Hi, we have a customer base building two-axis machines and small robots who keep asking for a matched pair of AC servo motors, each with a holding brake and an encoder. I want us to make them: 20,000 pairs a year, mid-priced. Cost matters, but a motor that comes back costs us more.

Each motor gives 750 W: 2.39 N m all day at 3,000 rpm, 7.2 N m in bursts, 5,000 rpm at most, and it should turn smoothly at a crawl. The converter is already chosen: 230 V three-phase, 4.7 A continuous and 14.2 A for 2 s, plus 24 V at up to 0.5 A for the brake. Its 5 V encoder input expects 2,500 lines a turn with an index as RS-422 pairs, and it must know the rotor's position from switch-on. With the power off the brake has to hold 3.2 N m. The shaft must take 390 N sideways, 20 mm out from the flange face.

It has to fit the usual 80 mm square flange: spigot 70 h7 and 3 high, four M6 on a 90 mm circle, shaft 19 h6 reaching 35 mm out with 30 usable, a 6 x 6 key and an M6 centre thread. It bolts to an aluminium plate at least 250 x 250 x 6 mm, in air up to 40 °C. Fitters only reach the mounting screws from behind. Keep it under 200 mm behind the flange face and 4.2 kg a motor. All leads come off one side, where covers may stand up to 70 mm from the shaft axis; the other sides stay inside the 80 mm square. These machines get hosed down, so IP65. Leads are short, with plugs that can't be swapped, and service must be able to change a lead or the shaft seal without taking the drive apart.

The designer's answer:

**What the numbers ask for**

2.39 N m at 3,000 rpm is 2.39 x 314 = 751 W. With 4.7 A available, the winding must give at least 0.51 N m/A when hot. The peak asks for the same: 7.2 / 14.2 = 0.51.

The side load sits 33 mm ahead of the front bearing's middle, and the bearings are 135.5 mm apart. The front one therefore carries 390 x 168.5 / 135.5 = 485 N and the rear one 95 N. Bending at the 20 mm journal is 12.9 N m, or 16 MPa. The shaft's size comes from the flange standard, not from strength, so plain C45 will do.

**Filling an 80 mm square**

The mounting screws sit in the corners and must be reached from behind, so all four corners are fluted along the body with a 6.5 mm radius. That leaves room for a 72 mm bore with 2.5 mm of wall at the flutes.

A die-cast housing is the obvious rival at 40,000 motors a year. Over its 99 mm length, 0.7° of draft leans each wall by 1.2 mm, which must come out of the thin wall or the stator. An extruded 6063-T6 tube has no draft and gets its flutes and tie-screw holes free. It is sawn, bored and clamped between two die-cast A380 shields by four long M4 screws. The short shields can afford draft.

**Where the brake goes**

From the flange back come front bearing, stator, brake, rear bearing and encoder. The brake could sit behind the rear bearing at about the same length, but its lining dust would then share a room with the glass code disc. In front of that bearing, the bearing and the rear shield's wall stand between them.

The rear bearing (6002) is the fixed one, so heat growth moves neither brake nor code disc much. The front one (6204) floats against a wave spring. With a catalogue rating near 12.7 kN, its fatigue life is (12,700 / 485)³ million turns, over 90,000 h at 3,000 rpm. Both must be ordered sealed, as the parts list names plain ones.

**Torque from 55 mm of iron**

The stator has 110 sheets of 0.5 mm M400-50A with twelve teeth, and the rotor has eight poles. Each tooth carries its own coil. A distributed winding would still fit in 200 mm, but its end turns cross each other, and that extra copper only makes heat. Single-tooth coils can also be needle-wound in place.

The magnets reach 40.4 mm across. At rated torque the pull at their surface is 2.39 / 0.0202 = 118 N over 70 cm², or 17 kPa. A 0.3 mm glass band holds them and leaves 0.5 mm to the bore.

Twelve teeth and eight poles cog 24 times a turn. The rotor is therefore two 27.5 mm halves, turned 7.5° from each other, which is half a cogging period. The sintered yokes are pressed on; keys clock them and back up the press fit.

Each coil has 150 turns of 0.355 mm wire, four in parallel to a phase. Rated current is 4.7 / 4 / 0.099 = 12 A/mm², which is high and makes heat the tight point of the motor. The stack is bonded into the housing to carry that heat out. A ring-shaped board on the rear insulator joins the coils in star.

**Holding with the power off**

Six springs of 54 N press a steel armature on a friction disc, and the disc on an end plate. Two faces at a mean radius of 23.4 mm with a friction of 0.31 give 6 x 54 x 2 x 0.31 x 0.0234 = 4.7 N m. Friction may fall to 0.21 before 3.2 N m is lost.

Three ground spacers set the 0.12 mm air gap, so nothing is adjusted at assembly. The coil draws 0.35 A. It is estimated to lift the armature over 0.25 mm when hot, which leaves room for wear.

**Reading 2,500 lines**

A disc with 2,500 real lines on a 7.95 mm radius has a pitch of 0.02 mm, to be read across a 0.75 mm gap. With 625 lines the pitch is 0.08 mm, and the reflective sensor interpolates four times. An eight-pole ring magnet on the same hub shows the rotor's poles to three Hall latches. For the first 0.2 s the signal pairs carry their state, so the converter can commutate before the index comes.

**How the pieces are made**

- Shields, covers and cable outlet are die-cast in A380, and machined at seats, holes, threads and sealing faces. They need draft, even walls and cored holes.
- Laminations, armature and end plate are stamped. The brake plates are then ground.
- Yokes, brake hub and brake pot are sintered, so their outlines run straight through or step along the axis.
- Insulators and board carrier are moulded in glass-filled PBT.
- The shaft is turned and its seats are ground.

Bearings, seals, magnets, keys, code disc, brake coil, glands, plugs and standard screws are bought.

**Water and leads**

O-rings seal both housing joints and the cable outlet. Flat gaskets seal both covers, which stand on metal stops so that the rubber is always squeezed by 20%. The shaft seal rubs at 5.2 m/s at 5,000 rpm on a hot shaft, so it is FKM.

Power and brake leads enter a low cover on the lead side through two glands. The encoder lead leaves through a slanted outlet behind it. All plugs are M12, moulded onto their leads, and must be rated both IP65 and IP67 once screwed tight. IP67 alone covers a dip, not a hose. Power, brake and encoder are coded S, T and A on the right motor and K, L and X on the left, so none of the six enters another's socket. The leads from the converter need the matching sockets.

**Assembly and service**

The front shield takes the wave spring, then the finished rotor, then the wound housing. The brake slides onto its square hub and its leads go out through the housing window. The rear bearing, its circlip and the rear shield follow. Three screws from behind pull the brake to the shield, and four tie screws close the motor. The code wheel, board and covers come next, the shaft seal and key last.

The shaft seal's bore is open to the front, so with the motor unbolted and the key out the seal changes from outside. Power and brake cores are spliced under the terminal cover, and a spare turn of the earth core lets that cover stand aside. The encoder lead changes together with its outlet and unplugs from the board.

**Check against the brief**

- Continuous torque: a 50 mm stack would give 0.51 x 4.7 = 2.40 N m before the drag of seal, bearings and iron, so the shaft could fall slightly short of 2.39. With 55 mm it is 2.40 x 55 / 50 = 2.64 N m, which leaves 0.25 for drag. In 40 °C air on the given plate the shorter stack's winding would reach an estimated 127 °C. The longer one makes up to a tenth more heat, so 40 + 87 x 1.1 = 136 °C, against 155 °C for its class. To be tested.
- Peak torque: the 55 mm stack gives 0.56 N m/A hot, and 0.56 x 14.2 = 8.0 N m before drag, against 7.2. To be tested, since saturation would show here first. Two seconds at 36 A/mm² add about 18 K, so a winding at 136 °C ends at 154, bare of margin: more copper must be worked out before release.
- Speed: 36.3 V per 1,000 rpm is 182 V at 5,000 rpm, under 230 V. Met by calculation without load; the torque left at that speed is to be tested.
- Smooth running: cogging is estimated at 2.5% of rated torque, peak to peak. To be tested.
- Brake: 4.7 N m against 3.2, at 0.35 A of 0.5. Met by calculation; the lining's friction is to be tested.
- Side load: met. 485 N leaves the front bearing over 90,000 h, and C45 bears several times 16 MPa.
- Encoder signals and start-up position: not shown. Sensor, latches and line driver aren't in the model yet, and the converter's maker must confirm that it reads rotor states on the signal pairs. To be tested with the converter.
- Spigot 69.98 x 3 mm, holes on 90 mm, shaft 19 x 35 mm with 30 usable, key 6 x 6 mm, M6 thread: met.
- Mounting screws reached from behind: met, as the 13 mm flutes pass a 10 mm head.
- Length: 183 mm of 200, met. Lead side: 59.5 mm of 70 from the axis, met; all leads leave there, about 0.35 m long. Other sides: drawn at the full 80 mm, so tolerance and paint must run inward.
- Mass: 3.85 kg by estimate, within 4.2. To be weighed.
- IP65: to be tested on the motor. The plugs are listed as IP67 only; their maker must confirm IP65 when screwed tight. Plain crimp plugs are smaller and cheaper, but a wet 230 V plug can give a shock.
- Plugs: met, within a motor and between the two. Marking alone wouldn't keep a crossed plug from moving the wrong axis or freeing its brake, so each motor has its own codings, at the price of three more plug types.
- Lead and seal changes: met, though the motor must be unbolted for the seal, if the buyer agrees.
- Price: not costed, so not shown. Pieces, dies and moulds need quotes before release.

Three points stay open. Play at the hub and spacers lets a held shaft turn about 0.9°; the buyer must say whether it may. The winding has no temperature sensor, so the converter must work out its heat. The brake is for holding, and its 4.7 N m will not stop a motor that is driving at its peak, so a stop must cut the converter's torque too.

design.py (build123d, millimetres) builds the pieces and their assembly, and ends with product, the parts list, where each made piece names the folder of its shop programs. Its other words: bodies: what moves as one, the first standing still; cables: drawn only; order: each copy with the way it comes from, and how far; show: about six seconds of the product at work; stands: false if it is held, hung or bolted down; mounted: what a wall, door or bench holds; part_of: the larger machine; in_place: wound, tied or threaded where it sits; yearly: how many are made in a year; spec: the ratings, loads, sizes and flows of such a product. Part 1 of 2:

FILE: design.py
"""Two 750 W AC servo motors with holding brake and encoder, 80 mm flange, side by side.

A motor's own frame: z runs along the shaft from the flange face to the encoder, the leads leave on the -x side.
"""
import functools
import math

from build123d import *


# Outline
FLANGE, FLANGE_T, CROWN_R, CORNER_R = 80, 8, 300, 2.5
SPIGOT_D, SPIGOT_H, MOUNT_PCD, MOUNT_HOLE = 70, 3, 90, 7  # 80 mm servo flange: spigot 70 h7, four M6 on PCD 90
FLUTE_R = 6.5
FLUTE_AT = MOUNT_PCD / 2 * math.cos(math.radians(45)) - FLUTE_R
Z_HOUSING, Z_SHIELD, Z_SEAT, LENGTH = 12, 111, 157, 183
TIE_AT, TIE_HOLE, TIE_NOTCH_R, Z_TIE_HEAD = (21, 34.5), 4.5, 4.3, 117
TIE_L, TIE_THREAD_L, TIE_SHANK, TIE_TAP = 112, 14, 3.55, (8.2, 9.4)
STOCK, DRAFT, CORE_DRAFT, LEAD_IN = 0.5, 0.7, 1.5, 0.5
GASKET_T, GASKET_GAP, GASKET_ROOM = 1.5, 1.2, 0.4  # each cover stands on stops round its screws, and its gasket, squeezed 20%, runs inside them

# Registers between housing and shields
STATOR_SEAT, REAR_REGISTER, REGISTER_H, REGISTER_PLAY = 72, 71, 5, 0.04
POCKET_D, POCKET_DEPTH = 5.8, 28  # they thin the shields beside the flutes
CORD, RING_GROOVE_W, RING_GROOVE_DEPTH, RING_AT = 1.5, 2, 1.2, 2.3

# Bearings (bore, outside, width, over the inner ring) and shaft seal
FRONT_BEARING, Z_FRONT_BEARING = (20, 47, 14, 28.6), 6
REAR_BEARING, Z_REAR_BEARING = (15, 32, 9, 20.4), 144
Z_COLLAR, Z_CIRCLIP = Z_FRONT_BEARING + FRONT_BEARING[2], Z_REAR_BEARING + REAR_BEARING[2]
SEAL_D, SEAL_W, Z_SEAL, FRONT_LIP_D, REAR_LIP_D = 30, 5, 2.5, 24, 27
WAVE_ROOM, WAVE_T, WAVE_W, WAVE_PRESS = 1.5, 0.6, 4, 0.5  # 100 N through both bearings keep the rear one on its lip
FRONT_HUB_R, FRONT_RIM_R, Z_FRONT_WEB, FRONT_RIBS = 27, 33.2, 3.5, 6

# Rear shield
GROOVE_W, GROOVE_PITCH, Z_GROOVES, Z_NOTCHES, NOTCH_FLOOR = 4, 6.5, 135, 153.5, 28
GROOVES = [(0, (-2, -1, 0), Z_GROOVES), (0, (1, 2), Z_NOTCHES)]  # side, pitches from its middle, start
GROOVES += [(180, (0, 1), Z_GROOVES), (180, (-2, -1), Z_NOTCHES), (90, (-2, -1, 0, 1), Z_NOTCHES), (270, (-2, -1, 0, 1), Z_NOTCHES)]
DRUM_R, Z_STEP, FOOT_W, FOOT_TOP = 35.5, 141.5, 42, 39
BRAKE_ROOM, CAST_ROOM, Z_REAR_WALL, Z_RECESS, RECESS_D, REAR_HUB_R, RIB_W = 65.8, 63.8, 151, 155, 45, 20, 6.5

# Encoder cover and cable outlet
COVER_W, COVER_CROWN_R, COVER_CORNER_R, COVER_WALL = 54, 300, 4, 2
COVER_SCREW_AT, COVER_NOTCH_R, COVER_NOTCH_H = 21.5, 3.3, 2.5
COVER_STOP_R, COVER_BOSS_R, STOP_R, OUTLET_BOSS_AT = 3.4, 6, 2.9, 19.8
Z_COVER = Z_SEAT + GASKET_GAP
PAD_AT, Z_OUTLET, OUTLET_L, OUTLET_W, OUTLET_H, OUTLET_SCREW_AT = 27.5, 173.5, 19, 33, 7.6, (3.5, 12)
OUTLET_WINDOW_D, OUTLET_SEAL_D = 13, 16.5  # the window passes the board plug, 12 over its corners; the O-ring lies in a counterbore round it
OUTLET_PILOT_D, OUTLET_PILOT_H, OUTLET_BORE, OUTLET_ROOM_H = OUTLET_WINDOW_D - 0.15, 2.4, 10, 5.7
SPOUT_W, SPOUT_AT, SPOUT_ANGLE, SPOUT_BORE, SPOUT_DEPTH, SPOUT_BACK_R = 13.4, (-3.2, 12.4), 45, 8.5, 7.5, 12
SPOUT_CORE_AT, SPOUT_CORE_D, SPOUT_CORE_H = (1.2, 0), 7, 10.7
BARB_GROOVE_D, BARB_GROOVE_W, BARB_AT = 10, 1.6, 1.4

# Terminal cover
BOX_FLAT, Z_BOX, BOX_L, BOX_W, BOX_H, BOX_TAIL_H, BOX_LEVEL = 39.3, 58, 50, 38, 19, 15, 10
BOX_FLAT_L, BOX_BOSS_R = BOX_L + 1, 5.3
BOX_WALL, BOX_FRONT_WALL, BOX_SEAT_H, BOX_NOTCH_R = 2, 5, 15, 3.4
BOX_SCREWS = [(x, y) for x in (15, 42) for y in (-15.5, 15.5)]
GLAND_H, GLAND_Y, GLAND_THREAD, GLAND_L = 10, 8.2, 12, 13.5
WINDOW_D, WINDOW_T, WINDOW_LIP, Z_WINDOW = 10, 4, 1.5, 99
EARTH_THREAD, EARTH_Y, Z_EARTH, LUG_T, LUG_L, WASHER_T = 4, -9, 88, 0.8, 11, 0.5
EARTH_LOOP_R, EARTH_LOOP_AT = 8, (1, -4)  # a spare turn of the earth core lets the cover stand aside with its glands tight
SPLICE_L, Z_SPLICE, SPLICES = 14, 75, [(-1.5, 9), (-4.3, 14), (-7, 9), (4, 8.5), (4.5, 14)]  # U, V, W and brake: y, height over the flat

# Tapped holes: thread: (pitch, tap drill)
THREADS = {2.5: (0.45, 2.05), 3: (0.5, 2.5), 4: (0.7, 3.3), 6: (1, 5), 12: (1.5, 10.5)}
CAP_HEADS = {3: (5.5, 2.5, 1.65), 4: (7, 3, 2.2)}  # ISO 4762: head, key, depth of the socket
PAN_HEADS = {2.5: (5, 2.1), 3: (5.6, 2.4), 4: (8, 3.1)}  # ISO 7045: head, height
BOX_TAP, COVER_TAP, OUTLET_TAP, BOARD_TAP, SHAFT_TAP = (4.5, 5.2), (7.3, 8.1), (5.2, 6), (5.2, 6), (16, 19)  # thread and drill depths

# Shaft: end 19 h6 x 30 with a DIN 6885 key and a DIN 332 M6 centre thread
SHAFT_D, SHAFT_OUT, SHAFT_END_L = 19, 35, 30
KEY, KEY_DEPTH, Z_KEY, KEY_PRESS = (6, 6, 28), 3.5, -20, 0.03  # keyway P9; in use the driven hub shuts the key in
YOKE_KEY, HUB_KEY, HUB_KEY_DEPTH, KEY_PLAY, KEYWAY_R = (4, 4, 20), (4, 4, 10), 2.5, 0.12, 1  # the press fits carry the torque; the keys clock them and back them up
COLLAR_D, YOKE_BORE, HUB_BORE, TAIL_D, TAIL_FLAT = 26, 22, 18, 8, 3.4
PRESS, JOURNAL_PRESS = 0.015, 0.006  # the brake hub holds 19 N m and each yoke 60, at 170 MPa over their keyways
TAIL_FLAT_W, TAIL_PLAY = 5, 0.02
CIRCLIP_GROOVE = (14.3, 1.1)  # DIN 471 for 15 mm

# Stator: twelve slots, needle-wound; 0.59 N m/A cold and 0.56 hot, and 36 V between leads at each 1,000 rpm
SHEET, SHEETS, Z_STACK = 0.5, 110, 29.5  # electrical steel M400-50A to EN 10106
STACK = SHEET * SHEETS
Z_STACK_END, Z_MIDDLE = Z_STACK + STACK, Z_STACK + STACK / 2
SLOTS, STATOR_D, STATOR_BORE = 12, STATOR_SEAT - 0.12, 42
TOOTH_W, TOOTH_SHOULDER, SLOT_BOTTOM, SLOT_OPENING, SLOT_R = 5.2, 22.3, 32, 2.4, 0.6
NEEDLE_LANE = 2  # between neighbouring coils; their copper fills 48% of the 31 mm2 on each side of it
LINER, CREEPAGE, SADDLE_H = 0.2, 2.8, 3.2  # the liners stand out of the stack, backed by saddles that the end turns bend over
PEG_R, STACK_PEG_R, PEG_HOLE, INSULATOR_D, INSULATOR_T, INSULATOR_H, INSULATOR_WALL, CHEEK_T = 33.2, 33.8, 2, 70, 1.6, 8.4, 1.4, 1.1
INSULATOR_PLAY, LINER_PLAY = 0.3, 0.1
COIL_FROM, COIL_TO, PIN_R, PIN_D = TOOTH_SHOULDER + 2 * LINER, 31.7, 26.9, 0.8
BOARD_T, STAR_BOARD_D, STAR_BOARD_BORE, STAR_BOARD_HOLE, PHASE_ANGLES = 1.6, 70.4, 43, 1.8, (165, 180, 195)
PIN_HOLE, PHASE_HOLE = 1, 1.4
Z_STAR_BOARD = Z_STACK_END + INSULATOR_H
DOWEL, DOWEL_HOLE, Z_DOWEL, STATOR_NOTCH = (2.5, 5), 2.48, 71, (2.6, 34.1)  # a dowel in the housing clocks the stack by a notch (width, floor)
STATOR_FLAT = 33.6  # insulators and connection board pass that dowel one way round only

# Rotor: eight poles of crowned magnets in two halves, half a cogging period apart; cogging is 2.5% of the rated torque, peak to peak
POLES, YOKE_D, YOKE_FLAT, YOKE_L = 8, 36, 16.2, 27.5
MAGNET_W, MAGNET_D, MAGNET_CROWN_R, MAGNET_PLAY, BAND_T = 11.5, 40.4, 14, 0.3, 0.3
SKEW = 180 / math.lcm(SLOTS, POLES)
ROTOR_HALVES = [(Z_STACK, 0), (Z_STACK + YOKE_L, SKEW)]  # z, turn

# Holding brake, rated 3.2 N m: 6 springs x 54 N x 2 faces x 0.31 x 23.4 mm = 4.7 N m
BRAKE_D, BRAKE_BORE, BRAKE_PCD, POT_H, Z_POT_BACK = 65, 19, 57, 27, 142
Z_POT = Z_POT_BACK - POT_H
POT_GROOVE, LEAD_SLOT = (35, 49, 21.5), 5  # the coil gives 540 ampere-turns; the 350 left at 120 C and 21.6 V lift the armature over 0.25, twice the new gap
Z_BRAKE_COIL, COIL_TAG_R, COIL_TAG_Y, COIL_TAG_H = Z_POT + 0.5, 30.5, 1.5, 9
AIR_GAP, ARMATURE_T, END_PLATE_T, END_PLATE_BORE = 0.12, 4.5, 2.9, 38
DISC_T, DISC_D, DISC_BAND_D, DISC_RELIEF, DISC_EDGE = 5, 50.4, 43, 0.3, 0.4  # only its outer band rubs
SPACER_D, SPACER_L, BRAKE_NOTCH = 6, AIR_GAP + ARMATURE_T + DISC_T, 6.15
Z_DISC = Z_POT - SPACER_L
HUB_AF, HUB_CORNER_R, HUB_L, HUB_EDGE, DISC_PLAY = 26, 3, 11.5, 0.6, 0.1  # with the armature's notches, 0.9 degrees of backlash
Z_HUB = Z_DISC + DISC_T - DISC_EDGE - HUB_L
SPACER_ANGLES, SPRING_ANGLES = (30, 150, 270), range(45, 360, 60)
BRAKE_SCREW_R, BRAKE_SCREW_ANGLES, BRAKE_SCREW_HOLE = 19.2, (20, 155, 270), 3.4  # uneven: the brake fits with its leads at the window only
SPRING_D, SPRING_WIRE, SPRING_COILS, SPRING_FREE, SPRING_POCKET = 5.4, 1, 14, 26.5, (5.7, 20)
POT_TAP, SPACER_BORE, SPACER_EDGE = (6.5, 8), 3.2, 0.3

# Encoder
Z_TAIL, Z_CODE_DISC, Z_SET_SCREW, Z_ENCODER_BOARD = 156, 166, 160.5, 168.8  # 0.75 between disc and sensor, set by sliding the hub
ENCODER_HUB_D, CODE_DISC_D, CODE_DISC_BORE, CODE_DISC_T, TRACK_R = 15, 22, 10.5, 1, 7.95
POLE_RING, HUB_FLANGE_D, HUB_FLANGE_T, GLUE_PLAY = (30, 23, 2), 27, 2, 0.04  # the ring (outside, bore, height) shows the rotor's eight poles to three Hall latches
Z_POLE_RING = Z_CODE_DISC + CODE_DISC_T - POLE_RING[2]
CARRIER_PLAY, CARRIER_EDGE, CARRIER_POST, CARRIER_HOLE, KEY_SLOT, HEAD_NOTCH = 0.35, 0.3, 5.6, 3.3, 3.5, (6, 3.4)
CARRIER_WALL, BOARD_SCREW_R, ENCODER_BOARD_D, ENCODER_BOARD_HOLE = 1.2, 19.3, 46, 3.2  # wide holes let the sensor be set over the track
BOARD_SCREW_ANGLES = (90, 210, 345)  # uneven: board and carrier fit one way round only
SOCKET_AT, SOCKET, BOARD_PLUG, PLUG_NOSE = -8.5, (4.05, 13.25, 4.25), (2.5, 11.25, 4.15), (3.2, 10, 2.6)  # JST GH, eight poles: length, width, height

# Leads
POWER_D, BRAKE_LEAD_D, SIGNAL_D = 7, 6, 6.5
PLUG_D, PLUG_L, GROMMET_H = 15, 50, 5.5
LOOP_R = 7.2  # a spare turn of the encoder's cores lets its cover be lifted and the plug be drawn
BUNDLE_Y, BUNDLE = -59, [(-87.3, 70.3), (-80.8, 71.6), (-86.8, 77.2)]


def turned(point, angle):
    c, s = math.cos(math.radians(angle)), math.sin(math.radians(angle))
    return point[0] * c - point[1] * s, point[0] * s + point[1] * c


def on_circle(radius, angles):
    return [turned((radius, 0), a) for a in angles]


QUARTERS = (0, 90, 180, 270)
TIES = [turned(TIE_AT, a) for a in QUARTERS]
POCKETS = [turned(TIE_AT[::-1], a) for a in QUARTERS]
MOUNTS = on_circle(MOUNT_PCD / 2, [a + 45 for a in QUARTERS])
COVER_SCREWS = [turned((COVER_SCREW_AT, COVER_SCREW_AT), a) for a in QUARTERS]
OUTLET_SCREWS = [(OUTLET_SCREW_AT[0], side * OUTLET_SCREW_AT[1]) for side in (-1, 1)]
PEGS, STACK_PEGS = (on_circle(r, (0, 120, 240)) for r in (PEG_R, STACK_PEG_R))
PIN_ANGLES = [(k - 0.5) * 180 / SLOTS for k in range(2 * SLOTS)]
SPACERS, SPRINGS = (on_circle(BRAKE_PCD / 2, a) for a in (SPACER_ANGLES, SPRING_ANGLES))
BRAKE_SCREWS, BOARD_SCREWS = on_circle(BRAKE_SCREW_R, BRAKE_SCREW_ANGLES), on_circle(BOARD_SCREW_R, BOARD_SCREW_ANGLES)
LEAD_NOTCH = [(COIL_TAG_R, 180, LEAD_SLOT + 1)]  # radius, angle, width
ARMATURE_NOTCHES = LEAD_NOTCH + [(BRAKE_PCD / 2, a, BRAKE_NOTCH) for a in SPACER_ANGLES]
TO_LEADS, OVER = Rot(0, -90, 0), Rot(180, 0, 0)  # z toward the lead side; z toward the flange
SPOUT = Pos(SPOUT_AT[0], 0, SPOUT_AT[1]) * Rot(0, -SPOUT_ANGLE, 0)


# Turned outlines, as (radius, z)
def register(bore, z, way):
    """A shield's spigot, from its end to the shoulder at z."""
    r, end = (bore - REGISTER_PLAY) / 2, z + way * REGISTER_H
    return [(r - LEAD_IN, end), (r, end - way * LEAD_IN), (r, z)]


def steps(rows, way, inside=False):
    """Diameters that begin at their z with a lead-in chamfer, and run along way to the next."""
    points, side = [], 1 if inside else -1
    for (d, z, edge), following in zip(rows, rows[1:]):
        points += [(d / 2 + side * edge, z), (d / 2, z + way * edge)] if edge else [(d / 2, z)]
        points.append((d / 2, following[1]))
    return [p for p, q in zip(points, [(0, 0)] + points) if math.dist(p, q) > 1e-6]


FRONT_SPIGOT = steps([(SPIGOT_D - 0.02, -SPIGOT_H, LEAD_IN), (0, 0, 0)], 1)
FRONT_BORES = steps([(FRONT_BEARING[1], Z_COLLAR, LEAD_IN), (FRONT_LIP_D, Z_FRONT_BEARING - WAVE_ROOM, 0), (0, Z_SEAL - 1, 0)], -1, True)
SEAL_BORE = steps([(SEAL_D, -SPIGOT_H, LEAD_IN), (0, Z_SEAL, 0)], 1, True)  # open to the front: the seal is changed from outside
HOUSING_BORES = [(STATOR_SEAT / 2 + LEAD_IN, Z_HOUSING), (STATOR_SEAT / 2, Z_HOUSING + 1), (STATOR_SEAT / 2, Z_STACK_END), (REAR_REGISTER / 2, Z_STACK_END + LEAD_IN),
                 (REAR_REGISTER / 2, Z_SHIELD - 1), (REAR_REGISTER / 2 + LEAD_IN, Z_SHIELD)]
REAR_BORES = steps([(BRAKE_ROOM, Z_SHIELD - REGISTER_H, 0), (REAR_BEARING[1], Z_POT_BACK, LEAD_IN), (REAR_LIP_D, Z_CIRCLIP, 0), (0, Z_SEAT, 0)], 1, True)
REAR_RECESS = steps([(RECESS_D, Z_SEAT, 0.3), (0, Z_RECESS, 0)], -1, True)
POT_SPIGOT = steps([(REAR_BEARING[1] - 0.1, Z_REAR_BEARING - Z_POT, LEAD_IN), (0, POT_H, 0)], -1)  # it centres the brake and shuts the rear bearing in
POT_BACK = [*POT_SPIGOT, (BRAKE_D / 2 - LEAD_IN, POT_H), (BRAKE_D / 2 + LEAD_IN, POT_H - 2 * LEAD_IN)]


def shaft_outline(stock=0.0):
    """The drive end and the tail, each from its tip to the collar; stock is left on the ground diameters."""
    g = 2 * stock
    drive_end = steps([(SHAFT_D + g, -SHAFT_OUT, 0.8 + stock), (FRONT_BEARING[0] + JOURNAL_PRESS + g, SHAFT_END_L - SHAFT_OUT, (FRONT_BEARING[0] + JOURNAL_PRESS - SHAFT_D) / 2), (COLLAR_D, Z_COLLAR, 0.3), (0, Z_COLLAR + 5, 0)], 1)
    tail = steps([(TAIL_D - TAIL_PLAY + g, Z_CODE_DISC, 0.4 + stock), (REAR_BEARING[0] + JOURNAL_PRESS + g, Z_TAIL, LEAD_IN + stock), (HUB_BORE - 0.2, Z_REAR_BEARING, 0.2),
                  (HUB_BORE + PRESS + g, Z_HUB + HUB_L + 0.3, 0.1 + PRESS / 2 + stock), (YOKE_BORE - 0.6, Z_HUB, 0.3), (YOKE_BORE + PRESS + g, Z_STACK_END + LEAD_IN, 0.3 + PRESS / 2 + stock),
                  (COLLAR_D, Z_STACK, 0.3), (0, Z_COLLAR + 5, 0)], -1)
    return drive_end, tail


KEYWAYS = [(KEY, SHAFT_D / 2 - KEY_DEPTH, Z_KEY, 0), *((YOKE_KEY, YOKE_BORE / 2 - HUB_KEY_DEPTH, z + YOKE_L / 2, turn) for z, turn in ROTOR_HALVES),
           (HUB_KEY, HUB_BORE / 2 - HUB_KEY_DEPTH, Z_HUB + HUB_L / 2, 0)]  # key, floor, z, turn
ENCODER_HUB_L = Z_CODE_DISC - Z_TAIL


# Sketches and features that several pieces share
def profile(points):
    """An outline through (x, z), or (x, z, radius) at a round corner."""
    with BuildSketch(Plane.XZ) as sketch:
        with BuildLine():
            Polyline(*[p[:2] for p in points], close=True)
        make_face()
        for x, z, radius in [p for p in points if len(p) == 3]:
            fillet(sketch.vertices().sort_by_distance((x, z, 0))[0], radius)
    return sketch.sketch


def to_axis(points):
    return profile([(0, points[0][1]), *points, (0, points[-1][1])])


def beyond(points, way, inner=0):
    """All that is turned off outside a spigot and its shoulder, and off its end as far in as inner."""
    end, shoulder = points[0][1], points[-1][1]
    return profile([(inner, end), *points, (FLANGE, shoulder), (FLANGE, end + way * 2), (inner, end + way * 2)])


def ring(outside, inside=0, z=0):
    with BuildSketch(Plane.XY.offset(z)) as sketch:
        Circle(outside / 2)
        if inside:
            Circle(inside / 2, mode=Mode.SUBTRACT)
    return sketch.sketch


def circles(places, d, z=0):
    with BuildSketch(Plane.XY.offset(z)) as sketch:
        with Locations(*places):
            Circle(d / 2)
    return sketch.sketch


def crowned(width, crown_r, corner_r):
    with BuildSketch() as sketch:
        Rectangle(2 * width, 2 * width)
        for place in PolarLocations(crown_r - width / 2, 4).local_locations:
            with Locations(place):
                Circle(crown_r, mode=Mode.INTERSECT)
        fillet(sketch.vertices(), corner_r)
    return sketch.sketch


def corner_cuts(centre, radius):
    """Four cuts, a quarter turn apart, that open a round of that radius outward to both sides of its corner."""
    with BuildSketch() as sketch:
        with Locations(*[turned((centre[0] - radius + 15, centre[1] - radius + 15), a) for a in QUARTERS]):
            RectangleRounded(30, 30, radius)
    return sketch.sketch


def side_cuts(screws, radius):
    """Rounds about the screws, open outward along y."""
    with BuildSketch() as sketch:
        with Locations(*[(x, y + math.copysign(5, y)) for x, y in screws]):
            SlotCenterToCenter(10, 2 * radius, rotation=90)
    return sketch.sketch


def fluted():
    with BuildSketch() as sketch:
        add(crowned(FLANGE, CROWN_R, CORNER_R))
        add(corner_cuts(MOUNTS[0], FLUTE_R), mode=Mode.SUBTRACT)
        fillet([v for v in sketch.vertices() if max(abs(v.X), abs(v.Y)) > FLANGE / 2 - 2], 1)
    return sketch.sketch


def drafted(sketch, height, angle):
    """An extrusion along z whose walls lean in from the sketch by that angle."""
    way = (0, 0, math.copysign(1, height))
    with BuildPart() as block:
        extrude(sketch, abs(height), dir=way)
        draft(block.faces().filter_by(Plane.XY, reverse=True), Plane(sketch.face().center(), z_dir=way), angle)
    return block.part


@functools.cache
def tapped(d, thread, drill):
    """A blind tapped hole below z = 0."""
    core = THREADS[d][1] / 2
    with BuildPart() as hole:
        revolve(profile([(0, 0), (d / 2, 0), (d / 2, -thread), (core, -thread), (core, -drill), (0, -drill - core * math.tan(math.radians(20)))]), Axis.Z)
    return hole.part


def sintered_bore(d, length, stock):
    """A bore whose lead-ins end in a flat, so that the punches have no feather edge."""
    r = d / 2
    mouth = [(r + 0.7, 0), (r + 0.2, LEAD_IN), (r - stock, LEAD_IN)]
    return to_axis(mouth + [(x, length - z) for x, z in reversed(mouth)])


def sintered_keyway(bore):
    """Toward -x, with round corners."""
    width, height, _ = HUB_KEY
    with BuildSketch() as sketch:
        RectangleRounded(bore / 2 + height - HUB_KEY_DEPTH + KEYWAY_R / 2, width + KEY_PLAY, KEYWAY_R, align=(Align.MAX, Align.CENTER))
    return sketch.sketch


def lean(height, angle=CORE_DRAFT):
    return height * math.tan(math.radians(angle))


# Frame
def front_shield_casting():
    rim_end, seat = Z_HOUSING + REGISTER_H + STOCK, Z_FRONT_BEARING - WAVE_ROOM
    with BuildPart() as casting:
        add(drafted(Pos(0, 0, -STOCK) * crowned(FLANGE, CROWN_R, CORNER_R), FLANGE_T + STOCK, 1))
        add(drafted(Pos(0, 0, -STOCK) * fluted(), Z_HOUSING + 2 * STOCK, 1))
        revolve(to_axis([(SPIGOT_D / 2 + STOCK - 0.1, -SPIGOT_H - STOCK), (SPIGOT_D / 2 + STOCK + 0.1, 0)]), Axis.Z)
        revolve(to_axis([(STATOR_SEAT / 2 + STOCK + 0.1, Z_HOUSING), (STATOR_SEAT / 2 + STOCK - 0.1, rim_end)]), Axis.Z)
        # hollow behind the web, bearing hub and ribs
        extrude(ring(2 * FRONT_HUB_R + 1), Z_COLLAR)
        revolve(profile([(FRONT_HUB_R, Z_COLLAR), (FRONT_HUB_R + 0.6, Z_FRONT_WEB, 1.5), (FRONT_RIM_R - 0.6, Z_FRONT_WEB, 1.5), (FRONT_RIM_R, Z_COLLAR)]), Axis.Z, mode=Mode.SUBTRACT)
        with BuildSketch(Plane.XY.offset(Z_FRONT_WEB)):
            with PolarLocations((FRONT_HUB_R + FRONT_RIM_R) / 2, FRONT_RIBS, 30):
                Rectangle(8, 3)
        extrude(amount=10, taper=3)
        # recess in the spigot's face and cored bore
        revolve(profile([(19, -SPIGOT_H - STOCK), (21, -0.5, 1), (30, -0.5, 1), (31, -SPIGOT_H - STOCK)]), Axis.Z, mode=Mode.SUBTRACT)
        bearing, seal, lip = (d / 2 - STOCK for d in (FRONT_BEARING[1], SEAL_D, FRONT_LIP_D))
        revolve(to_axis([(bearing + 0.25, Z_COLLAR), (bearing - 0.3, seat + STOCK, 1), (lip + 0.1, seat + STOCK), (lip - 0.1, Z_SEAL - STOCK),
                         (seal - 0.2, Z_SEAL - STOCK, 1), (seal + 0.2, -SPIGOT_H - STOCK)]), Axis.Z, mode=Mode.SUBTRACT)
        with Locations(*MOUNTS):
            add(drafted(ring(MOUNT_HOLE - 0.4, z=FLANGE_T), -FLANGE_T - STOCK, 3), mode=Mode.SUBTRACT)
        with Locations(*TIES):
            add(drafted(ring(3.1, z=Z_HOUSING + STOCK), -8, 2), mode=Mode.SUBTRACT)
        with Locations(*POCKETS):
            add(drafted(ring(POCKET_D, z=Z_HOUSING + STOCK), -10, 3), mode=Mode.SUBTRACT)
    return casting.part


def make_front_shield():
    with BuildPart() as shield:
        add(front_shield_casting())
        revolve(beyond(FRONT_SPIGOT, -1), Axis.Z, mode=Mode.SUBTRACT)
        revolve(beyond(register(STATOR_SEAT, Z_HOUSING, 1), 1, FRONT_RIM_R - 2), Axis.Z, mode=Mode.SUBTRACT)
        revolve(to_axis(FRONT_BORES), Axis.Z, mode=Mode.SUBTRACT)
        revolve(to_axis(SEAL_BORE), Axis.Z, mode=Mode.SUBTRACT)
        extrude(ring(FLANGE, STATOR_SEAT - 2 * RING_GROOVE_DEPTH, Z_HOUSING + RING_AT), RING_GROOVE_W / 2, both=True, mode=Mode.SUBTRACT)
        extrude(circles(MOUNTS, MOUNT_HOLE), FLANGE_T, mode=Mode.SUBTRACT)
        with Locations(*[(x, y, Z_HOUSING) for x, y in TIES]):
            add(tapped(4, *TIE_TAP), mode=Mode.SUBTRACT)
    return shield.part


def make_housing():
    with BuildPart() as housing:
        with BuildSketch(Plane.XY.offset(Z_HOUSING)):
            add(fluted())
            with Locations(*TIES):
                Circle(TIE_HOLE / 2, mode=Mode.SUBTRACT)
        extrude(amount=Z_SHIELD - Z_HOUSING)
        revolve(to_axis(HOUSING_BORES), Axis.Z, mode=Mode.SUBTRACT)
        # flat, window, earth thread, dowel and screw holes under the terminal cover
        flat = Plane(Pos(-BOX_FLAT, 0, 0) * TO_LEADS)
        with BuildSketch(flat):
            with Locations((Z_BOX + BOX_L / 2, 0)):
                Rectangle(BOX_FLAT_L, 2 * FLUTE_AT)
        extrude(amount=2, mode=Mode.SUBTRACT)
        with BuildSketch(flat):
            with Locations((Z_WINDOW, 0)):
                Circle(WINDOW_D / 2)
            with Locations((Z_EARTH, EARTH_Y)):
                Circle(EARTH_THREAD / 2)
            with Locations((Z_DOWEL, 0)):
                Circle(DOWEL_HOLE / 2)
        extrude(amount=-8, mode=Mode.SUBTRACT)
        with Locations(*[flat * Pos(Z_BOX + x, y) for x, y in BOX_SCREWS]):
            add(tapped(2.5, *BOX_TAP), mode=Mode.SUBTRACT)
    return housing.part


def grooves(numbers, start):
    """The rear shield's grooves in plan, from start to its end; they widen with the draft."""
    end = Z_SEAT + 1
    near, far = (GROOVE_W / 2 - 0.2 + lean(z - Z_GROOVES, 1) for z in (start, end))
    with BuildSketch(Plane.XZ) as sketch:
        with Locations(*[(k * GROOVE_PITCH, 0) for k in numbers]):
            Polygon((-near, start), (near, start), (far, end), (-far, end), align=None)
    return sketch.sketch


def rear_shield_casting():
    mouth, parting, end, pads = Z_SHIELD - REGISTER_H - STOCK, Z_SHIELD - STOCK, Z_SEAT + STOCK, Z_POT_BACK - STOCK
    step_wall = [(GROOVE_PITCH - GROOVE_W / 2 + 0.2 - lean(z - Z_GROOVES, 1), z) for z in (Z_STEP, end)]
    with BuildPart() as casting:
        add(drafted(Pos(0, 0, parting) * fluted(), end - parting, DRAFT))
        revolve(to_axis([(REAR_REGISTER / 2 + STOCK - 0.1, mouth), (REAR_REGISTER / 2 + STOCK + 0.1, parting)]), Axis.Z)
        # away from the leads the end steps down to a drum with a foot
        extrude(profile([*step_wall, (FLANGE, end), (FLANGE, Z_STEP)]), FLANGE, both=True, mode=Mode.SUBTRACT)
        with BuildSketch(Plane.XY.offset(Z_STEP)):
            add(crowned(2 * FOOT_TOP, CROWN_R, CORNER_R))
            Rectangle(FLANGE, FOOT_W, align=(Align.MIN, Align.CENTER), mode=Mode.INTERSECT)
            Circle(DRUM_R)
        extrude(amount=end - Z_STEP, taper=1)
        # channels for the heads of the tie screws
        channel = corner_cuts(TIE_AT, TIE_NOTCH_R).faces()[0]
        with PolarLocations(0, 4):
            add(drafted(Pos(0, 0, Z_TIE_HEAD) * channel, end - Z_TIE_HEAD, -DRAFT), mode=Mode.SUBTRACT)
        # grooves down to the drum, and notches over its end as far as the cover's seat
        for angle, numbers, start in GROOVES:
            extrude(Rot(0, 0, angle) * Pos(0, NOTCH_FLOOR, 0) * grooves(numbers, start), 15, dir=turned((0, 1), angle), mode=Mode.SUBTRACT)
        revolve(to_axis([(DRUM_R - 0.1, Z_GROOVES), (DRUM_R - 0.5, Z_NOTCHES)]), Axis.Z)
        with BuildSketch(Plane.XY.offset(Z_NOTCHES)):
            Rectangle(5 * GROOVE_PITCH, 2 * NOTCH_FLOOR + 1)
            Rectangle(2 * NOTCH_FLOOR + 1, 5 * GROOVE_PITCH)
        extrude(amount=end - Z_NOTCHES, taper=5)
        # brake room with bearing hub, ribs and screw bosses; it is bored only for clearance and stays as cast at its mouth
        room = CAST_ROOM / 2
        revolve(to_axis([(room + lean(Z_REAR_WALL - mouth), mouth), (room, Z_REAR_WALL, 1.5), (REAR_HUB_R, Z_REAR_WALL, 1.5), (REAR_HUB_R - 0.5, pads)]), Axis.Z, mode=Mode.SUBTRACT)
        floor = Plane(Pos(0, 0, Z_REAR_WALL) * OVER)
        with BuildSketch(floor):
            with Locations(*[Rot(0, 0, -a) * Pos(REAR_HUB_R - 2, 0) for a in BOARD_SCREW_ANGLES + BRAKE_SCREW_ANGLES]):
                Rectangle(15, RIB_W + 0.5, align=(Align.MIN, Align.CENTER))
        extrude(amount=Z_REAR_WALL - pads, taper=3)
        with BuildSketch(floor):
            with Locations(*COVER_SCREWS):
                Circle(3.6)
        extrude(amount=4.5, taper=4)
        bearing, lip, recess = (d / 2 - STOCK for d in (REAR_BEARING[1], REAR_LIP_D, RECESS_D))
        revolve(to_axis([(bearing + 0.25, pads), (bearing - 0.25, Z_CIRCLIP - STOCK, 1), (lip + 0.1, Z_CIRCLIP - STOCK), (lip - 0.1, Z_RECESS + STOCK),
                         (recess - 0.1, Z_RECESS + STOCK, 1), (recess + 0.1, end)]), Axis.Z, mode=Mode.SUBTRACT)
        # pockets in the thick corners, from both ends
        extrude(circles(POCKETS, POCKET_D, parting), POCKET_DEPTH, taper=CORE_DRAFT, mode=Mode.SUBTRACT)
        with Locations(*[(x, y) for x, y in POCKETS if x < 0]):
            add(drafted(ring(POCKET_D - 1.2, z=end), POCKET_DEPTH + 3 + parting - end, 2), mode=Mode.SUBTRACT)
    return casting.part


def make_rear_shield():
    with BuildPart() as shield:
        add(rear_shield_casting())
        revolve(beyond(register(REAR_REGISTER, Z_SHIELD, -1), -1), Axis.Z, mode=Mode.SUBTRACT)
        extrude(ring(FLANGE, REAR_REGISTER - 2 * RING_GROOVE_DEPTH, Z_SHIELD - RING_AT), RING_GROOVE_W / 2, both=True, mode=Mode.SUBTRACT)
        extrude(ring(2 * FLANGE, z=Z_SEAT), 2, mode=Mode.SUBTRACT)
        revolve(to_axis(REAR_BORES), Axis.Z, mode=Mode.SUBTRACT)
        revolve(to_axis(REAR_RECESS), Axis.Z, mode=Mode.SUBTRACT)
        extrude(circles(TIES, TIE_HOLE, Z_SHIELD), Z_TIE_HEAD - Z_SHIELD, mode=Mode.SUBTRACT)
        extrude(circles(BRAKE_SCREWS, BRAKE_SCREW_HOLE, Z_POT_BACK), Z_RECESS - Z_POT_BACK, mode=Mode.SUBTRACT)
        with Locations(*[(x, y, Z_SEAT) for x, y in COVER_SCREWS]):
            add(tapped(3, *COVER_TAP), mode=Mode.SUBTRACT)
        with Locations(*[(x, y, Z_RECESS) for x, y in BOARD_SCREWS]):
            add(tapped(2.5, *BOARD_TAP), mode=Mode.SUBTRACT)
    return shield.part


def make_tie_screw():
    """M4 with the head of ISO 4762; the shank stays at the diameter that the thread is rolled from."""
    with BuildPart() as screw:
        add(make_cap_screw(4, TIE_L))
        extrude(ring(5, TIE_SHANK), TIE_THREAD_L - TIE_L, mode=Mode.SUBTRACT)
    return screw.part


# Covers
def cover_mouth():
    """The inside of the encoder cover at its rim."""
    with BuildSketch() as sketch:
        add(crowned(COVER_W - 2 * COVER_WALL, COVER_CROWN_R, 2))
        add(corner_cuts(COVER_SCREWS[0], COVER_BOSS_R), mode=Mode.SUBTRACT)
        fillet([v for v in sketch.vertices() if max(abs(v.X), abs(v.Y)) > COVER_SCREW_AT + 1], 1.5)
    return sketch.sketch


def encoder_cover_casting():
    height = LENGTH - Z_COVER
    with BuildPart() as room:
        add(drafted(cover_mouth(), height - COVER_WALL, CORE_DRAFT))
        with BuildSketch(Plane(Pos(0, 0, height - COVER_WALL) * OVER)):  # bosses that keep the outlet's threads blind
            with Locations(*[(-OUTLET_BOSS_AT, y + math.copysign(2.5, y)) for _, y in OUTLET_SCREWS]):
                RectangleRounded(9, 12, 2, align=(Align.MAX, Align.CENTER))
        extrude(amount=7.2, taper=3, mode=Mode.SUBTRACT)
        fillet(room.edges().group_by(Axis.Z)[-1], 0.8)
    with BuildPart() as casting:
        add(drafted(crowned(COVER_W, COVER_CROWN_R, COVER_CORNER_R), height, 1))
        fillet(casting.edges().group_by(Axis.Z)[-1], 0.8)
        with BuildSketch():
            with Locations((-PAD_AT - STOCK - 0.2, 0)):
                Rectangle(5, OUTLET_W + 1.5, align=(Align.MIN, Align.CENTER))
        extrude(amount=height, taper=1)
        add(room.part, mode=Mode.SUBTRACT)
        extrude(OVER * (crowned(COVER_W, COVER_CROWN_R, COVER_CORNER_R) & corner_cuts(COVER_SCREWS[0], COVER_STOP_R)), GASKET_GAP, taper=4)
        with PolarLocations(0, 4):
            add(drafted(Pos(0, 0, height) * corner_cuts(COVER_SCREWS[0], COVER_NOTCH_R).faces()[0], -COVER_NOTCH_H, 4), mode=Mode.SUBTRACT)
        extrude(circles(COVER_SCREWS, 4.6, -GASKET_GAP), GASKET_GAP + height - COVER_NOTCH_H, taper=CORE_DRAFT, mode=Mode.SUBTRACT)
    return casting.part


def make_encoder_cover():
    pad = Plane(Pos(-PAD_AT, 0, Z_OUTLET - Z_COVER) * TO_LEADS)
    with BuildPart() as cover:
        add(encoder_cover_casting())
        extrude(pad * ring(COVER_W), 2, mode=Mode.SUBTRACT)
        extrude(pad * ring(OUTLET_WINDOW_D), -6, mode=Mode.SUBTRACT)
        extrude(pad * ring(OUTLET_SEAL_D), -RING_GROOVE_DEPTH, mode=Mode.SUBTRACT)
        with Locations(*[pad * Pos(x, y) for x, y in OUTLET_SCREWS]):
            add(tapped(2.5, *OUTLET_TAP), mode=Mode.SUBTRACT)
    return cover.part


def make_cover_gasket():
    with BuildPart() as gasket:
        with BuildSketch():
            add(crowned(COVER_W, COVER_CROWN_R, COVER_CORNER_R))
            Circle(RECESS_D / 2 + 1, mode=Mode.SUBTRACT)
            add(corner_cuts(COVER_SCREWS[0], COVER_STOP_R + GASKET_ROOM), mode=Mode.SUBTRACT)
        extrude(amount=GASKET_T)
    return gasket.part


def outlet_plan():
    with BuildSketch() as sketch:
        RectangleRounded(OUTLET_L, OUTLET_W, 2)
    return sketch.sketch


def cable_outlet_casting():
    """Its whole underside bears on the cover's pad, and a pilot enters the window."""
    end, tip = OUTLET_L / 2, OUTLET_PILOT_D / 2 - lean(OUTLET_PILOT_H, 2)
    low, high = (Vector(SPOUT_AT) + Vector(turned((side * SPOUT_W / 2, 0), SPOUT_ANGLE)) for side in (-1, 1))
    with BuildPart() as spout:
        with BuildSketch(Plane.XZ):
            with BuildLine():
                Polyline((end - 0.5, OUTLET_H - 0.5), (end - 0.5, 0), (low.X - 1, 0), (low.X - 0.8, low.Y - 0.8), high)
                RadiusArc(high, (end - 0.5, OUTLET_H - 0.5), SPOUT_BACK_R)
            make_face()
        extrude(amount=SPOUT_W, both=True)
        with BuildSketch():
            Rectangle(2 * OUTLET_L, SPOUT_W + 0.6)
        extrude(amount=20, taper=2, mode=Mode.INTERSECT)
        fillet([e for e in spout.edges() if e.geom_type != GeomType.LINE], 2.5)
    with BuildPart() as room:
        extrude(ring(OUTLET_BORE, z=-OUTLET_PILOT_H), OUTLET_PILOT_H + OUTLET_ROOM_H, taper=3.5)
        fillet(room.edges().group_by(Axis.Z)[-1], 0.8)
    with BuildPart() as outlet:
        extrude(outlet_plan(), OUTLET_H, taper=2)
        revolve(to_axis([(tip - 0.3, -OUTLET_PILOT_H), (tip, 0.3 - OUTLET_PILOT_H), (OUTLET_PILOT_D / 2, 0)]), Axis.Z)
        extrude(profile([(-end, OUTLET_H - 4), (4.5 - end, OUTLET_H), (-end, OUTLET_H)]), OUTLET_W, both=True, mode=Mode.SUBTRACT)
        add(spout.part)
        add(room.part, mode=Mode.SUBTRACT)
        extrude(circles([SPOUT_CORE_AT], SPOUT_CORE_D), SPOUT_CORE_H, taper=6, mode=Mode.SUBTRACT)
        extrude(circles(OUTLET_SCREWS, 3.6), OUTLET_H, taper=2.5, mode=Mode.SUBTRACT)
    return outlet.part


def make_cable_outlet():
    r = SPOUT_BORE / 2
    with BuildPart() as outlet:
        add(cable_outlet_casting())
        revolve(SPOUT * profile([(0, 1), (r, 1), (r, -SPOUT_DEPTH), (0, -SPOUT_DEPTH - lean(r, 31))]), Axis(SPOUT), mode=Mode.SUBTRACT)
        extrude(SPOUT * ring(BARB_GROOVE_D, z=-BARB_AT), -BARB_GROOVE_W, mode=Mode.SUBTRACT)
    return outlet.part


def box_plan():
    with BuildSketch() as sketch:
        Rectangle(BOX_L, BOX_W, align=(Align.MIN, Align.CENTER))
        fillet(sketch.vertices().group_by(Axis.X)[-1], 4)
        fillet(sketch.vertices().group_by(Axis.X)[0], 1.5)
    return sketch.sketch


def box_mouth():
    """The inside of the terminal cover at its rim, between the screw bosses."""
    (first, side), half = BOX_SCREWS[1], BOX_W / 2 - BOX_WALL
    last, boss = BOX_SCREWS[-1][0], BOX_BOSS_R
    edge = [(BOX_FRONT_WALL, half), (first - boss, half), (first - boss, side - boss), (first + boss, side - boss), (first + boss, half),
            (last - boss, half), (last - boss, side - boss), (BOX_L - BOX_WALL, side - boss)]
    with BuildSketch() as sketch:
        Polygon(*[(x, -y) for x, y in edge], *reversed(edge), align=None)
        bosses = [v for v in sketch.vertices() if abs(v.Y) < side and v.X < last]
        nooks = [v for v in sketch.vertices() if v not in bosses]
        fillet(bosses, 4.5)
        fillet(nooks, 2)
    return sketch.sketch


def box_roof(wall):
    """Level over the glands, then falling in an arc to the tail."""
    top, tail = BOX_H - wall, BOX_TAIL_H - wall
    with BuildSketch(Plane.XZ) as sketch:
        with BuildLine():
            Polyline((BOX_L + 1, tail), (BOX_L + 1, 0), (-1, 0), (-1, top), (BOX_LEVEL, top))
            TangentArc((BOX_LEVEL, top), (BOX_L + 1, tail), tangent=(1, 0))
        make_face()
    return sketch.sketch


def terminal_cover_casting():
    with BuildPart() as room:
        add(drafted(box_mouth(), BOX_H, 2))
        extrude(box_roof(BOX_WALL), BOX_W, both=True, mode=Mode.INTERSECT)
        fillet([e for e in room.edges() if e.bounding_box().min.Z > 1], 0.8)
    with BuildPart() as casting:
        add(drafted(box_plan(), BOX_H + 1, 1))
        extrude(box_roof(0), BOX_W, both=True, mode=Mode.INTERSECT)
        fillet([e for e in casting.edges() if e.bounding_box().min.Z > 1], 0.8)
        add(room.part, mode=Mode.SUBTRACT)
        extrude(Pos(0, 0, BOX_H) * OVER * side_cuts(BOX_SCREWS, BOX_NOTCH_R), BOX_H - BOX_SEAT_H, taper=3, mode=Mode.SUBTRACT)
        extrude(OVER * (box_plan() & side_cuts(BOX_SCREWS, STOP_R)), GASKET_GAP, taper=4)
        extrude(circles(BOX_SCREWS, 3.7, -GASKET_GAP), GASKET_GAP + BOX_SEAT_H, taper=CORE_DRAFT, mode=Mode.SUBTRACT)
    return casting.part


GLAND_SEATS = [Pos(0.6, side * GLAND_Y, GLAND_H) * TO_LEADS for side in (-1, 1)]


def make_terminal_cover():
    with BuildPart() as cover:
        add(terminal_cover_casting())
        extrude(GLAND_SEATS[0] * ring(2 * BOX_W), 1, mode=Mode.SUBTRACT)
        for seat in GLAND_SEATS:  # M12 x 1.5 to EN 60423
            extrude(seat * ring(GLAND_THREAD), -BOX_FRONT_WALL - 2, mode=Mode.SUBTRACT)
    return cover.part


def make_terminal_gasket():
    with BuildPart() as gasket:
        with BuildSketch():
            add(box_plan())
            add(box_mouth(), mode=Mode.SUBTRACT)
            add(side_cuts(BOX_SCREWS, STOP_R + GASKET_ROOM), mode=Mode.SUBTRACT)
        extrude(amount=GASKET_T)
    return gasket.part


# Stator
def slot(inset=0.0, opening=SLOT_OPENING):
    """One winding slot about +x, with its opening to the bore."""
    half = 180 / SLOTS
    sin, cos = math.sin(math.radians(half)), math.cos(math.radians(half))
    side, shoulder, bottom = TOOTH_W / 2 + inset, TOOTH_SHOULDER + inset, SLOT_BOTTOM - inset
    tooth = [(shoulder, (shoulder * sin - opening / 2) / cos), (shoulder, side), (bottom, side)]
    edge = [(STATOR_BORE / 2 - 1, -opening / 2), *(turned(p, -half) for p in tooth)]
    with BuildSketch() as sketch:
        Polygon(*edge, (bottom / cos, 0), *[(x, -y) for x, y in reversed(edge)], align=None)
        fillet([v for v in sketch.vertices() if abs(v.Y) > SLOT_OPENING], SLOT_R - inset)
    return sketch.sketch


def stator_notches():
    """One for the dowel, and two more that keep the three phases alike."""
    width, floor = STATOR_NOTCH
    with BuildSketch() as sketch:
        with PolarLocations(floor, 3, 180):
            RectangleRounded(STATOR_D / 2 - floor + 0.5, width, 0.3, align=(Align.MIN, Align.CENTER))
    return sketch.sketch


def flatted(outside, inside):
    """A ring with a flat on the lead side."""
    with BuildSketch() as sketch:
        add(ring(outside, inside))
        with Locations((-STATOR_FLAT, 0)):
            Rectangle(outside, outside, align=(Align.MAX, Align.CENTER), mode=Mode.SUBTRACT)
    return sketch.sketch


def make_lamination():
    with BuildPart() as lamination:
        with BuildSketch():
            add(ring(STATOR_D, STATOR_BORE))
            with PolarLocations(0, SLOTS, 180 / SLOTS):
                add(slot(), mode=Mode.SUBTRACT)
            with Locations(*STACK_PEGS):
                Circle(PEG_HOLE / 2, mode=Mode.SUBTRACT)
            add(stator_notches(), mode=Mode.SUBTRACT)
        extrude(amount=SHEET)
    return lamination.part


def make_slot_liner():
    """It runs on through both insulators, so that no joint in the insulation lies on the iron; its lips reach to the needle's lane."""
    with BuildPart() as liner:
        with BuildSketch():
            add(slot(0, NEEDLE_LANE))
            add(slot(LINER, NEEDLE_LANE), mode=Mode.SUBTRACT)
        extrude(amount=STACK + 2 * CREEPAGE)
    return liner.part


def make_slot_wedge():
    """A creased strip that is pushed in after winding; it laps both lips of the liner and shuts the slot."""
    with BuildPart() as wedge:
        with BuildSketch():
            RegularPolygon(COIL_FROM, SLOTS, major_radius=False)
            RegularPolygon(COIL_FROM - LINER, SLOTS, major_radius=False, mode=Mode.SUBTRACT)
            add(slot(LINER, NEEDLE_LANE), mode=Mode.INTERSECT)
        extrude(amount=STACK + 2 * CREEPAGE)
    return wedge.part


def make_end_insulator():
    wall, foot, rise = SLOT_BOTTOM + LINER_PLAY, Plane.XY.offset(INSULATOR_T), INSULATOR_H - INSULATOR_T
    cheek, saddle_w = TOOTH_SHOULDER - LINER_PLAY - CHEEK_T / 2, TOOTH_W - 2 * LINER_PLAY
    with BuildPart() as saddle:
        with BuildSketch(Plane.YZ.offset(cheek)) as section:
            with Locations((0, INSULATOR_T)):
                Trapezoid(saddle_w, SADDLE_H - INSULATOR_T, 89, align=(Align.CENTER, Align.MIN))
            fillet(section.vertices().group_by(Axis.Y)[-1], 0.8)
        extrude(amount=wall + INSULATOR_WALL / 2 - cheek)
    with BuildPart() as insulator:
        with BuildSketch(foot):
            RegularPolygon(wall + INSULATOR_WALL, SLOTS, major_radius=False, rotation=180 / SLOTS)
            with Locations(*PEGS):
                Circle(1.6)
        extrude(amount=rise, taper=1)
        with BuildSketch(Plane(Pos(0, 0, INSULATOR_H) * OVER)):
            RegularPolygon(wall + lean(rise, 1), SLOTS, major_radius=False, rotation=180 / SLOTS)
        extrude(amount=rise, taper=1, mode=Mode.SUBTRACT)
        with BuildSketch():
            add(flatted(INSULATOR_D, STATOR_BORE + LINER_PLAY))
            with PolarLocations(0, SLOTS, 180 / SLOTS):
                add(slot(-LINER_PLAY), mode=Mode.SUBTRACT)
        extrude(amount=INSULATOR_T)
        with BuildSketch(foot):  # cheeks that keep the coils out of the bore
            with PolarLocations(cheek, SLOTS):
                Rectangle(CHEEK_T, 8)
        extrude(amount=rise, taper=0.6)
        with PolarLocations(0, SLOTS):
            add(saddle.part)
        with BuildSketch():  # the saddles are hollow underneath
            with PolarLocations((COIL_FROM + COIL_TO) / 2, SLOTS):
                Rectangle(COIL_TO - COIL_FROM, saddle_w - 2 * INSULATOR_WALL)
        extrude(amount=SADDLE_H - INSULATOR_T, taper=3, mode=Mode.SUBTRACT)
        extrude(OVER * circles(STACK_PEGS, PEG_HOLE - INSULATOR_PLAY), 2.5, taper=2)
        extrude(circles(PEGS, STAR_BOARD_HOLE - INSULATOR_PLAY, INSULATOR_H), 2.5, taper=2)
    return insulator.part


def make_coil():
    width, length = TOOTH_W + 2 * LINER, STACK + 2 * SADDLE_H
    with BuildPart() as coil:
        for x in (COIL_FROM, COIL_TO):
            build = (x * math.sin(math.pi / SLOTS) - NEEDLE_LANE / 2) / math.cos(math.pi / SLOTS) - width / 2
            with BuildSketch(Plane.YZ.offset(x)):
                RectangleRounded(width + 2 * build, length + 2 * build, build)
        loft(ruled=True)
        with BuildSketch(Plane.YZ):
            Rectangle(width, length)
        extrude(amount=STATOR_D / 2, mode=Mode.SUBTRACT)
        extrude(circles(on_circle(PIN_R, PIN_ANGLES[:2]), PIN_D, length / 2 + 1), INSULATOR_H - SADDLE_H + BOARD_T)  # its two tinned ends
    return coil.part


def make_connection_board():
    with BuildPart() as board:
        with BuildSketch():
            add(flatted(STAR_BOARD_D, STAR_BOARD_BORE))
            for places, d in ((PEGS, STAR_BOARD_HOLE), (on_circle(PIN_R, PIN_ANGLES), PIN_HOLE), (on_circle(PIN_R, PHASE_ANGLES), PHASE_HOLE)):
                with Locations(*places):
                    Circle(d / 2, mode=Mode.SUBTRACT)
        extrude(amount=BOARD_T)
    return board.part


# Rotor
def make_shaft():
    drive_end, tail = shaft_outline()
    with BuildPart() as shaft:
        revolve(to_axis(drive_end[:-1] + tail[-2::-1]), Axis.Z)
        extrude(ring(COLLAR_D, CIRCLIP_GROOVE[0], Z_CIRCLIP), CIRCLIP_GROOVE[1], mode=Mode.SUBTRACT)
        for (width, height, length), floor, z, turn in KEYWAYS:
            with BuildSketch(Plane(Rot(0, 0, turn) * Pos(-floor, 0, z) * TO_LEADS)):
                SlotOverall(length, width - KEY_PRESS)
            extrude(amount=height, mode=Mode.SUBTRACT)
        with BuildSketch(Plane(Pos(-TAIL_FLAT, 0, Z_SET_SCREW) * TO_LEADS)):
            Rectangle(TAIL_FLAT_W, TAIL_D)
        extrude(amount=1, mode=Mode.SUBTRACT)
        with Locations(Pos(0, 0, -SHAFT_OUT) * OVER):
            add(tapped(6, *SHAFT_TAP), mode=Mode.SUBTRACT)
    return shaft.part


def make_key(width, height, length):
    with BuildPart() as key:
        with BuildSketch():
            SlotOverall(length, width)
        extrude(amount=height)
        chamfer(key.edges().filter_by(Plane.XY), 0.3)
    return key.part


def make_rotor_yoke(stock=0.0):
    with BuildPart() as yoke:
        with BuildSketch():
            Circle(YOKE_D / 2)
            with PolarLocations(YOKE_FLAT + 2, POLES, 180 / POLES):  # beds for the magnets, with ribs between; the keyway lies under a rib
                Rectangle(4, MAGNET_W + MAGNET_PLAY, mode=Mode.SUBTRACT)
            add(sintered_keyway(YOKE_BORE), mode=Mode.SUBTRACT)
        extrude(amount=YOKE_L)
        revolve(sintered_bore(YOKE_BORE, YOKE_L, stock), Axis.Z, mode=Mode.SUBTRACT)
    return yoke.part


def make_magnet():
    with BuildPart() as magnet:
        with BuildSketch():
            with Locations((YOKE_FLAT + 3, 0)):
                Rectangle(6, MAGNET_W)
            with Locations((MAGNET_D / 2 - MAGNET_CROWN_R, 0)):
                Circle(MAGNET_CROWN_R, mode=Mode.INTERSECT)
        extrude(amount=YOKE_L)
    return magnet.part


def make_rotor_band():
    """Wound taut over the crowns of one half's magnets."""
    with BuildPart() as band:
        for radius, mode in ((MAGNET_CROWN_R + BAND_T, Mode.ADD), (MAGNET_CROWN_R, Mode.SUBTRACT)):
            with BuildSketch():
                RegularPolygon(MAGNET_D / 2 - MAGNET_CROWN_R, POLES, rotation=180 / POLES)
                offset(amount=radius)
            extrude(amount=YOKE_L, mode=mode)
    return band.part


def make_dowel():
    with BuildPart() as dowel:
        extrude(ring(DOWEL[0]), DOWEL[1])
        chamfer(dowel.edges().filter_by(GeomType.CIRCLE), DOWEL[0] / 10)
    return dowel.part


def make_tube(outside, inside, length):
    with BuildPart() as tube:
        extrude(ring(outside, inside), length)
    return tube.part


def make_bearing_ring(bearing, inner):
    bore, outside, width, split = bearing
    with BuildPart() as race:
        extrude(ring(split, bore) if inner else ring(outside, split + 0.4), width)
        chamfer(race.edges().filter_by(GeomType.CIRCLE).group_by(SortBy.RADIUS)[0 if inner else -1], 0.3)
        # the row of balls, and the groove in which it runs
        play = 0 if inner else 0.02
        extrude(ring(split + 2 + play, split - 1, width / 2), width / 4 + play, both=True, mode=Mode.ADD if inner else Mode.SUBTRACT)
    return race.part


def make_shaft_seal():
    lip, outside = FRONT_BEARING[0] / 2 - 0.2, SEAL_D / 2 + 0.1
    with BuildPart() as seal:
        revolve(profile([(lip + 0.6, 0), (outside - 0.4, 0), (outside, 0.4), (outside, SEAL_W), (outside - 1.4, SEAL_W), (outside - 1.4, 1.4), (lip + 1.7, 1.4),
                         (lip + 1.7, SEAL_W - 0.6), (lip + 0.6, SEAL_W - 0.6), (lip, SEAL_W - 1.2), (lip, SEAL_W - 1.8), (lip + 0.6, 1.4)]), Axis.Z)
    return seal.part


def make_wave_spring():
    """At its free height."""
    swing, stations = (WAVE_ROOM - WAVE_T) / 2 + WAVE_PRESS, 8
    with BuildPart() as wave:
        for k in range(stations + 1):
            with BuildSketch(Plane.XZ.rotated((0, 0, 120 * k / stations))):
                with Locations(((FRONT_BEARING[1] - 0.5 - WAVE_W) / 2, WAVE_ROOM / 2 - swing * math.cos(2 * math.pi * k / stations))):
                    Rectangle(WAVE_W, WAVE_T)
        loft()
    with BuildPart() as spring:
        with PolarLocations(0, 3):
            add(wave.part)
    return spring.part


def make_circlip():
    with BuildPart() as clip:
        with BuildSketch():
            with Locations((0.4, 0)):
                Circle(9)
            eyes = on_circle(9.2, (165, 195))
            with Locations(*eyes):
                Circle(1.8)
                Circle(0.85, mode=Mode.SUBTRACT)
            Circle(CIRCLIP_GROOVE[0] / 2, mode=Mode.SUBTRACT)
            Rectangle(12, 1, align=(Align.MAX, Align.CENTER), mode=Mode.SUBTRACT)
        extrude(amount=1)
    return clip.part


# Brake
def coil_groove():
    with BuildSketch() as sketch:
        add(ring(POT_GROOVE[1], POT_GROOVE[0]))
        with Locations((-BRAKE_PCD / 2, 0)):
            Rectangle(12, LEAD_SLOT)
    return sketch.sketch

def brake_pot_compact(stock=0.0):
    spigot, back, end = POT_SPIGOT[-1][0] + stock, POT_H + stock, POT_SPIGOT[0][1] + stock
    clear = REAR_BEARING[3] / 2 + 0.8  # of the bearing's inner ring
    with BuildPart() as pot:
        revolve(profile([(BRAKE_BORE / 2, -stock), (BRAKE_D / 2, -stock), (BRAKE_D / 2, back), (spigot, back), (spigot, end),
                         (clear + 0.8 + stock, end), (clear, end - 0.8 - stock), (BRAKE_BORE / 2, end - 0.8 - stock)]), Axis.Z)
        extrude(coil_groove(), POT_GROOVE[2], both=True, mode=Mode.SUBTRACT)
    return pot.part


def make_brake_pot():
    with BuildPart() as pot:
        add(brake_pot_compact())
        revolve(beyond(POT_BACK, 1), Axis.Z, mode=Mode.SUBTRACT)
        extrude(circles(SPRINGS, SPRING_POCKET[0]), SPRING_POCKET[1], mode=Mode.SUBTRACT)
        extrude(circles(BRAKE_SCREWS, 3, POT_H), POT_GROOVE[2] - POT_H, mode=Mode.SUBTRACT)
        with Locations(*[Pos(x, y) * OVER for x, y in SPACERS]):
            add(tapped(3, *POT_TAP), mode=Mode.SUBTRACT)
    return pot.part


def make_brake_coil():
    inner, outer, depth = POT_GROOVE
    with BuildPart() as coil:
        extrude(ring(outer - 0.3, inner + 0.3), Z_POT + depth - Z_BRAKE_COIL)
        with BuildSketch(Plane.XY.offset(COIL_TAG_H)):  # two solder tags
            with Locations((1 - outer / 2, -COIL_TAG_Y), (1 - outer / 2, COIL_TAG_Y)):
                Rectangle(COIL_TAG_R - outer / 2 + 1.7, 1, align=(Align.MAX, Align.CENTER))
        extrude(amount=0.5)
    return coil.part


def brake_plate(bore, notches):
    """A round plate, notched from its rim."""
    with BuildSketch() as sketch:
        add(ring(BRAKE_D, bore))
        for radius, angle, width in notches:
            with PolarLocations(radius + 5, 1, angle):
                SlotCenterToCenter(10, width, mode=Mode.SUBTRACT)
    return sketch.sketch


def make_armature():
    with BuildPart() as armature:
        extrude(brake_plate(BRAKE_BORE, ARMATURE_NOTCHES), ARMATURE_T)
    return armature.part


def make_end_plate():
    with BuildPart() as plate:
        extrude(brake_plate(END_PLATE_BORE, LEAD_NOTCH), END_PLATE_T)
        extrude(circles(SPACERS, SPACER_BORE), END_PLATE_T, mode=Mode.SUBTRACT)
    return plate.part


def make_spacer():
    with BuildPart() as spacer:
        extrude(ring(SPACER_D, SPACER_BORE), SPACER_L)
        chamfer(spacer.edges().filter_by(GeomType.CIRCLE).group_by(SortBy.RADIUS)[-1], SPACER_EDGE)
    return spacer.part


def hub_square(over=0.0, z=0):
    with BuildSketch(Plane.XY.offset(z)) as sketch:
        RectangleRounded(HUB_AF + 2 * over, HUB_AF + 2 * over, HUB_CORNER_R + over)
    return sketch.sketch


def make_friction_disc(stock=0.0):
    """Alike on both sides; stock is left on the rubbing bands and in the square."""
    with BuildPart() as disc:
        extrude(ring(DISC_D + 2 * lean(stock, 1), z=-stock), DISC_T + 2 * stock, taper=1)
        for floor, side in ((DISC_RELIEF, -1), (DISC_T - DISC_RELIEF, 1)):
            revolve(to_axis([(DISC_BAND_D / 2 - DISC_RELIEF, floor), (DISC_BAND_D / 2 - DISC_RELIEF + 1, floor + side)]), Axis.Z, mode=Mode.SUBTRACT)
        extrude(hub_square(DISC_PLAY / 2 - stock), DISC_T, mode=Mode.SUBTRACT)
        chamfer(disc.edges(Select.LAST).filter_by(Plane.XY), DISC_EDGE + stock)
    return disc.part


def make_brake_hub(stock=0.0):
    """The keyway lies in a corner of the square."""
    corner = Rot(0, 0, 45)
    with BuildPart() as hub:
        extrude(corner * hub_square(-0.15), HUB_L)  # lead-ins for the disc, which end in a flat for the punches
        chamfer(hub.edges().filter_by(Plane.XY), HUB_EDGE)
        extrude(corner * hub_square(z=HUB_EDGE), HUB_L - 2 * HUB_EDGE)
        extrude(sintered_keyway(HUB_BORE), HUB_L, mode=Mode.SUBTRACT)
        revolve(sintered_bore(HUB_BORE, HUB_L, stock), Axis.Z, mode=Mode.SUBTRACT)
    return hub.part
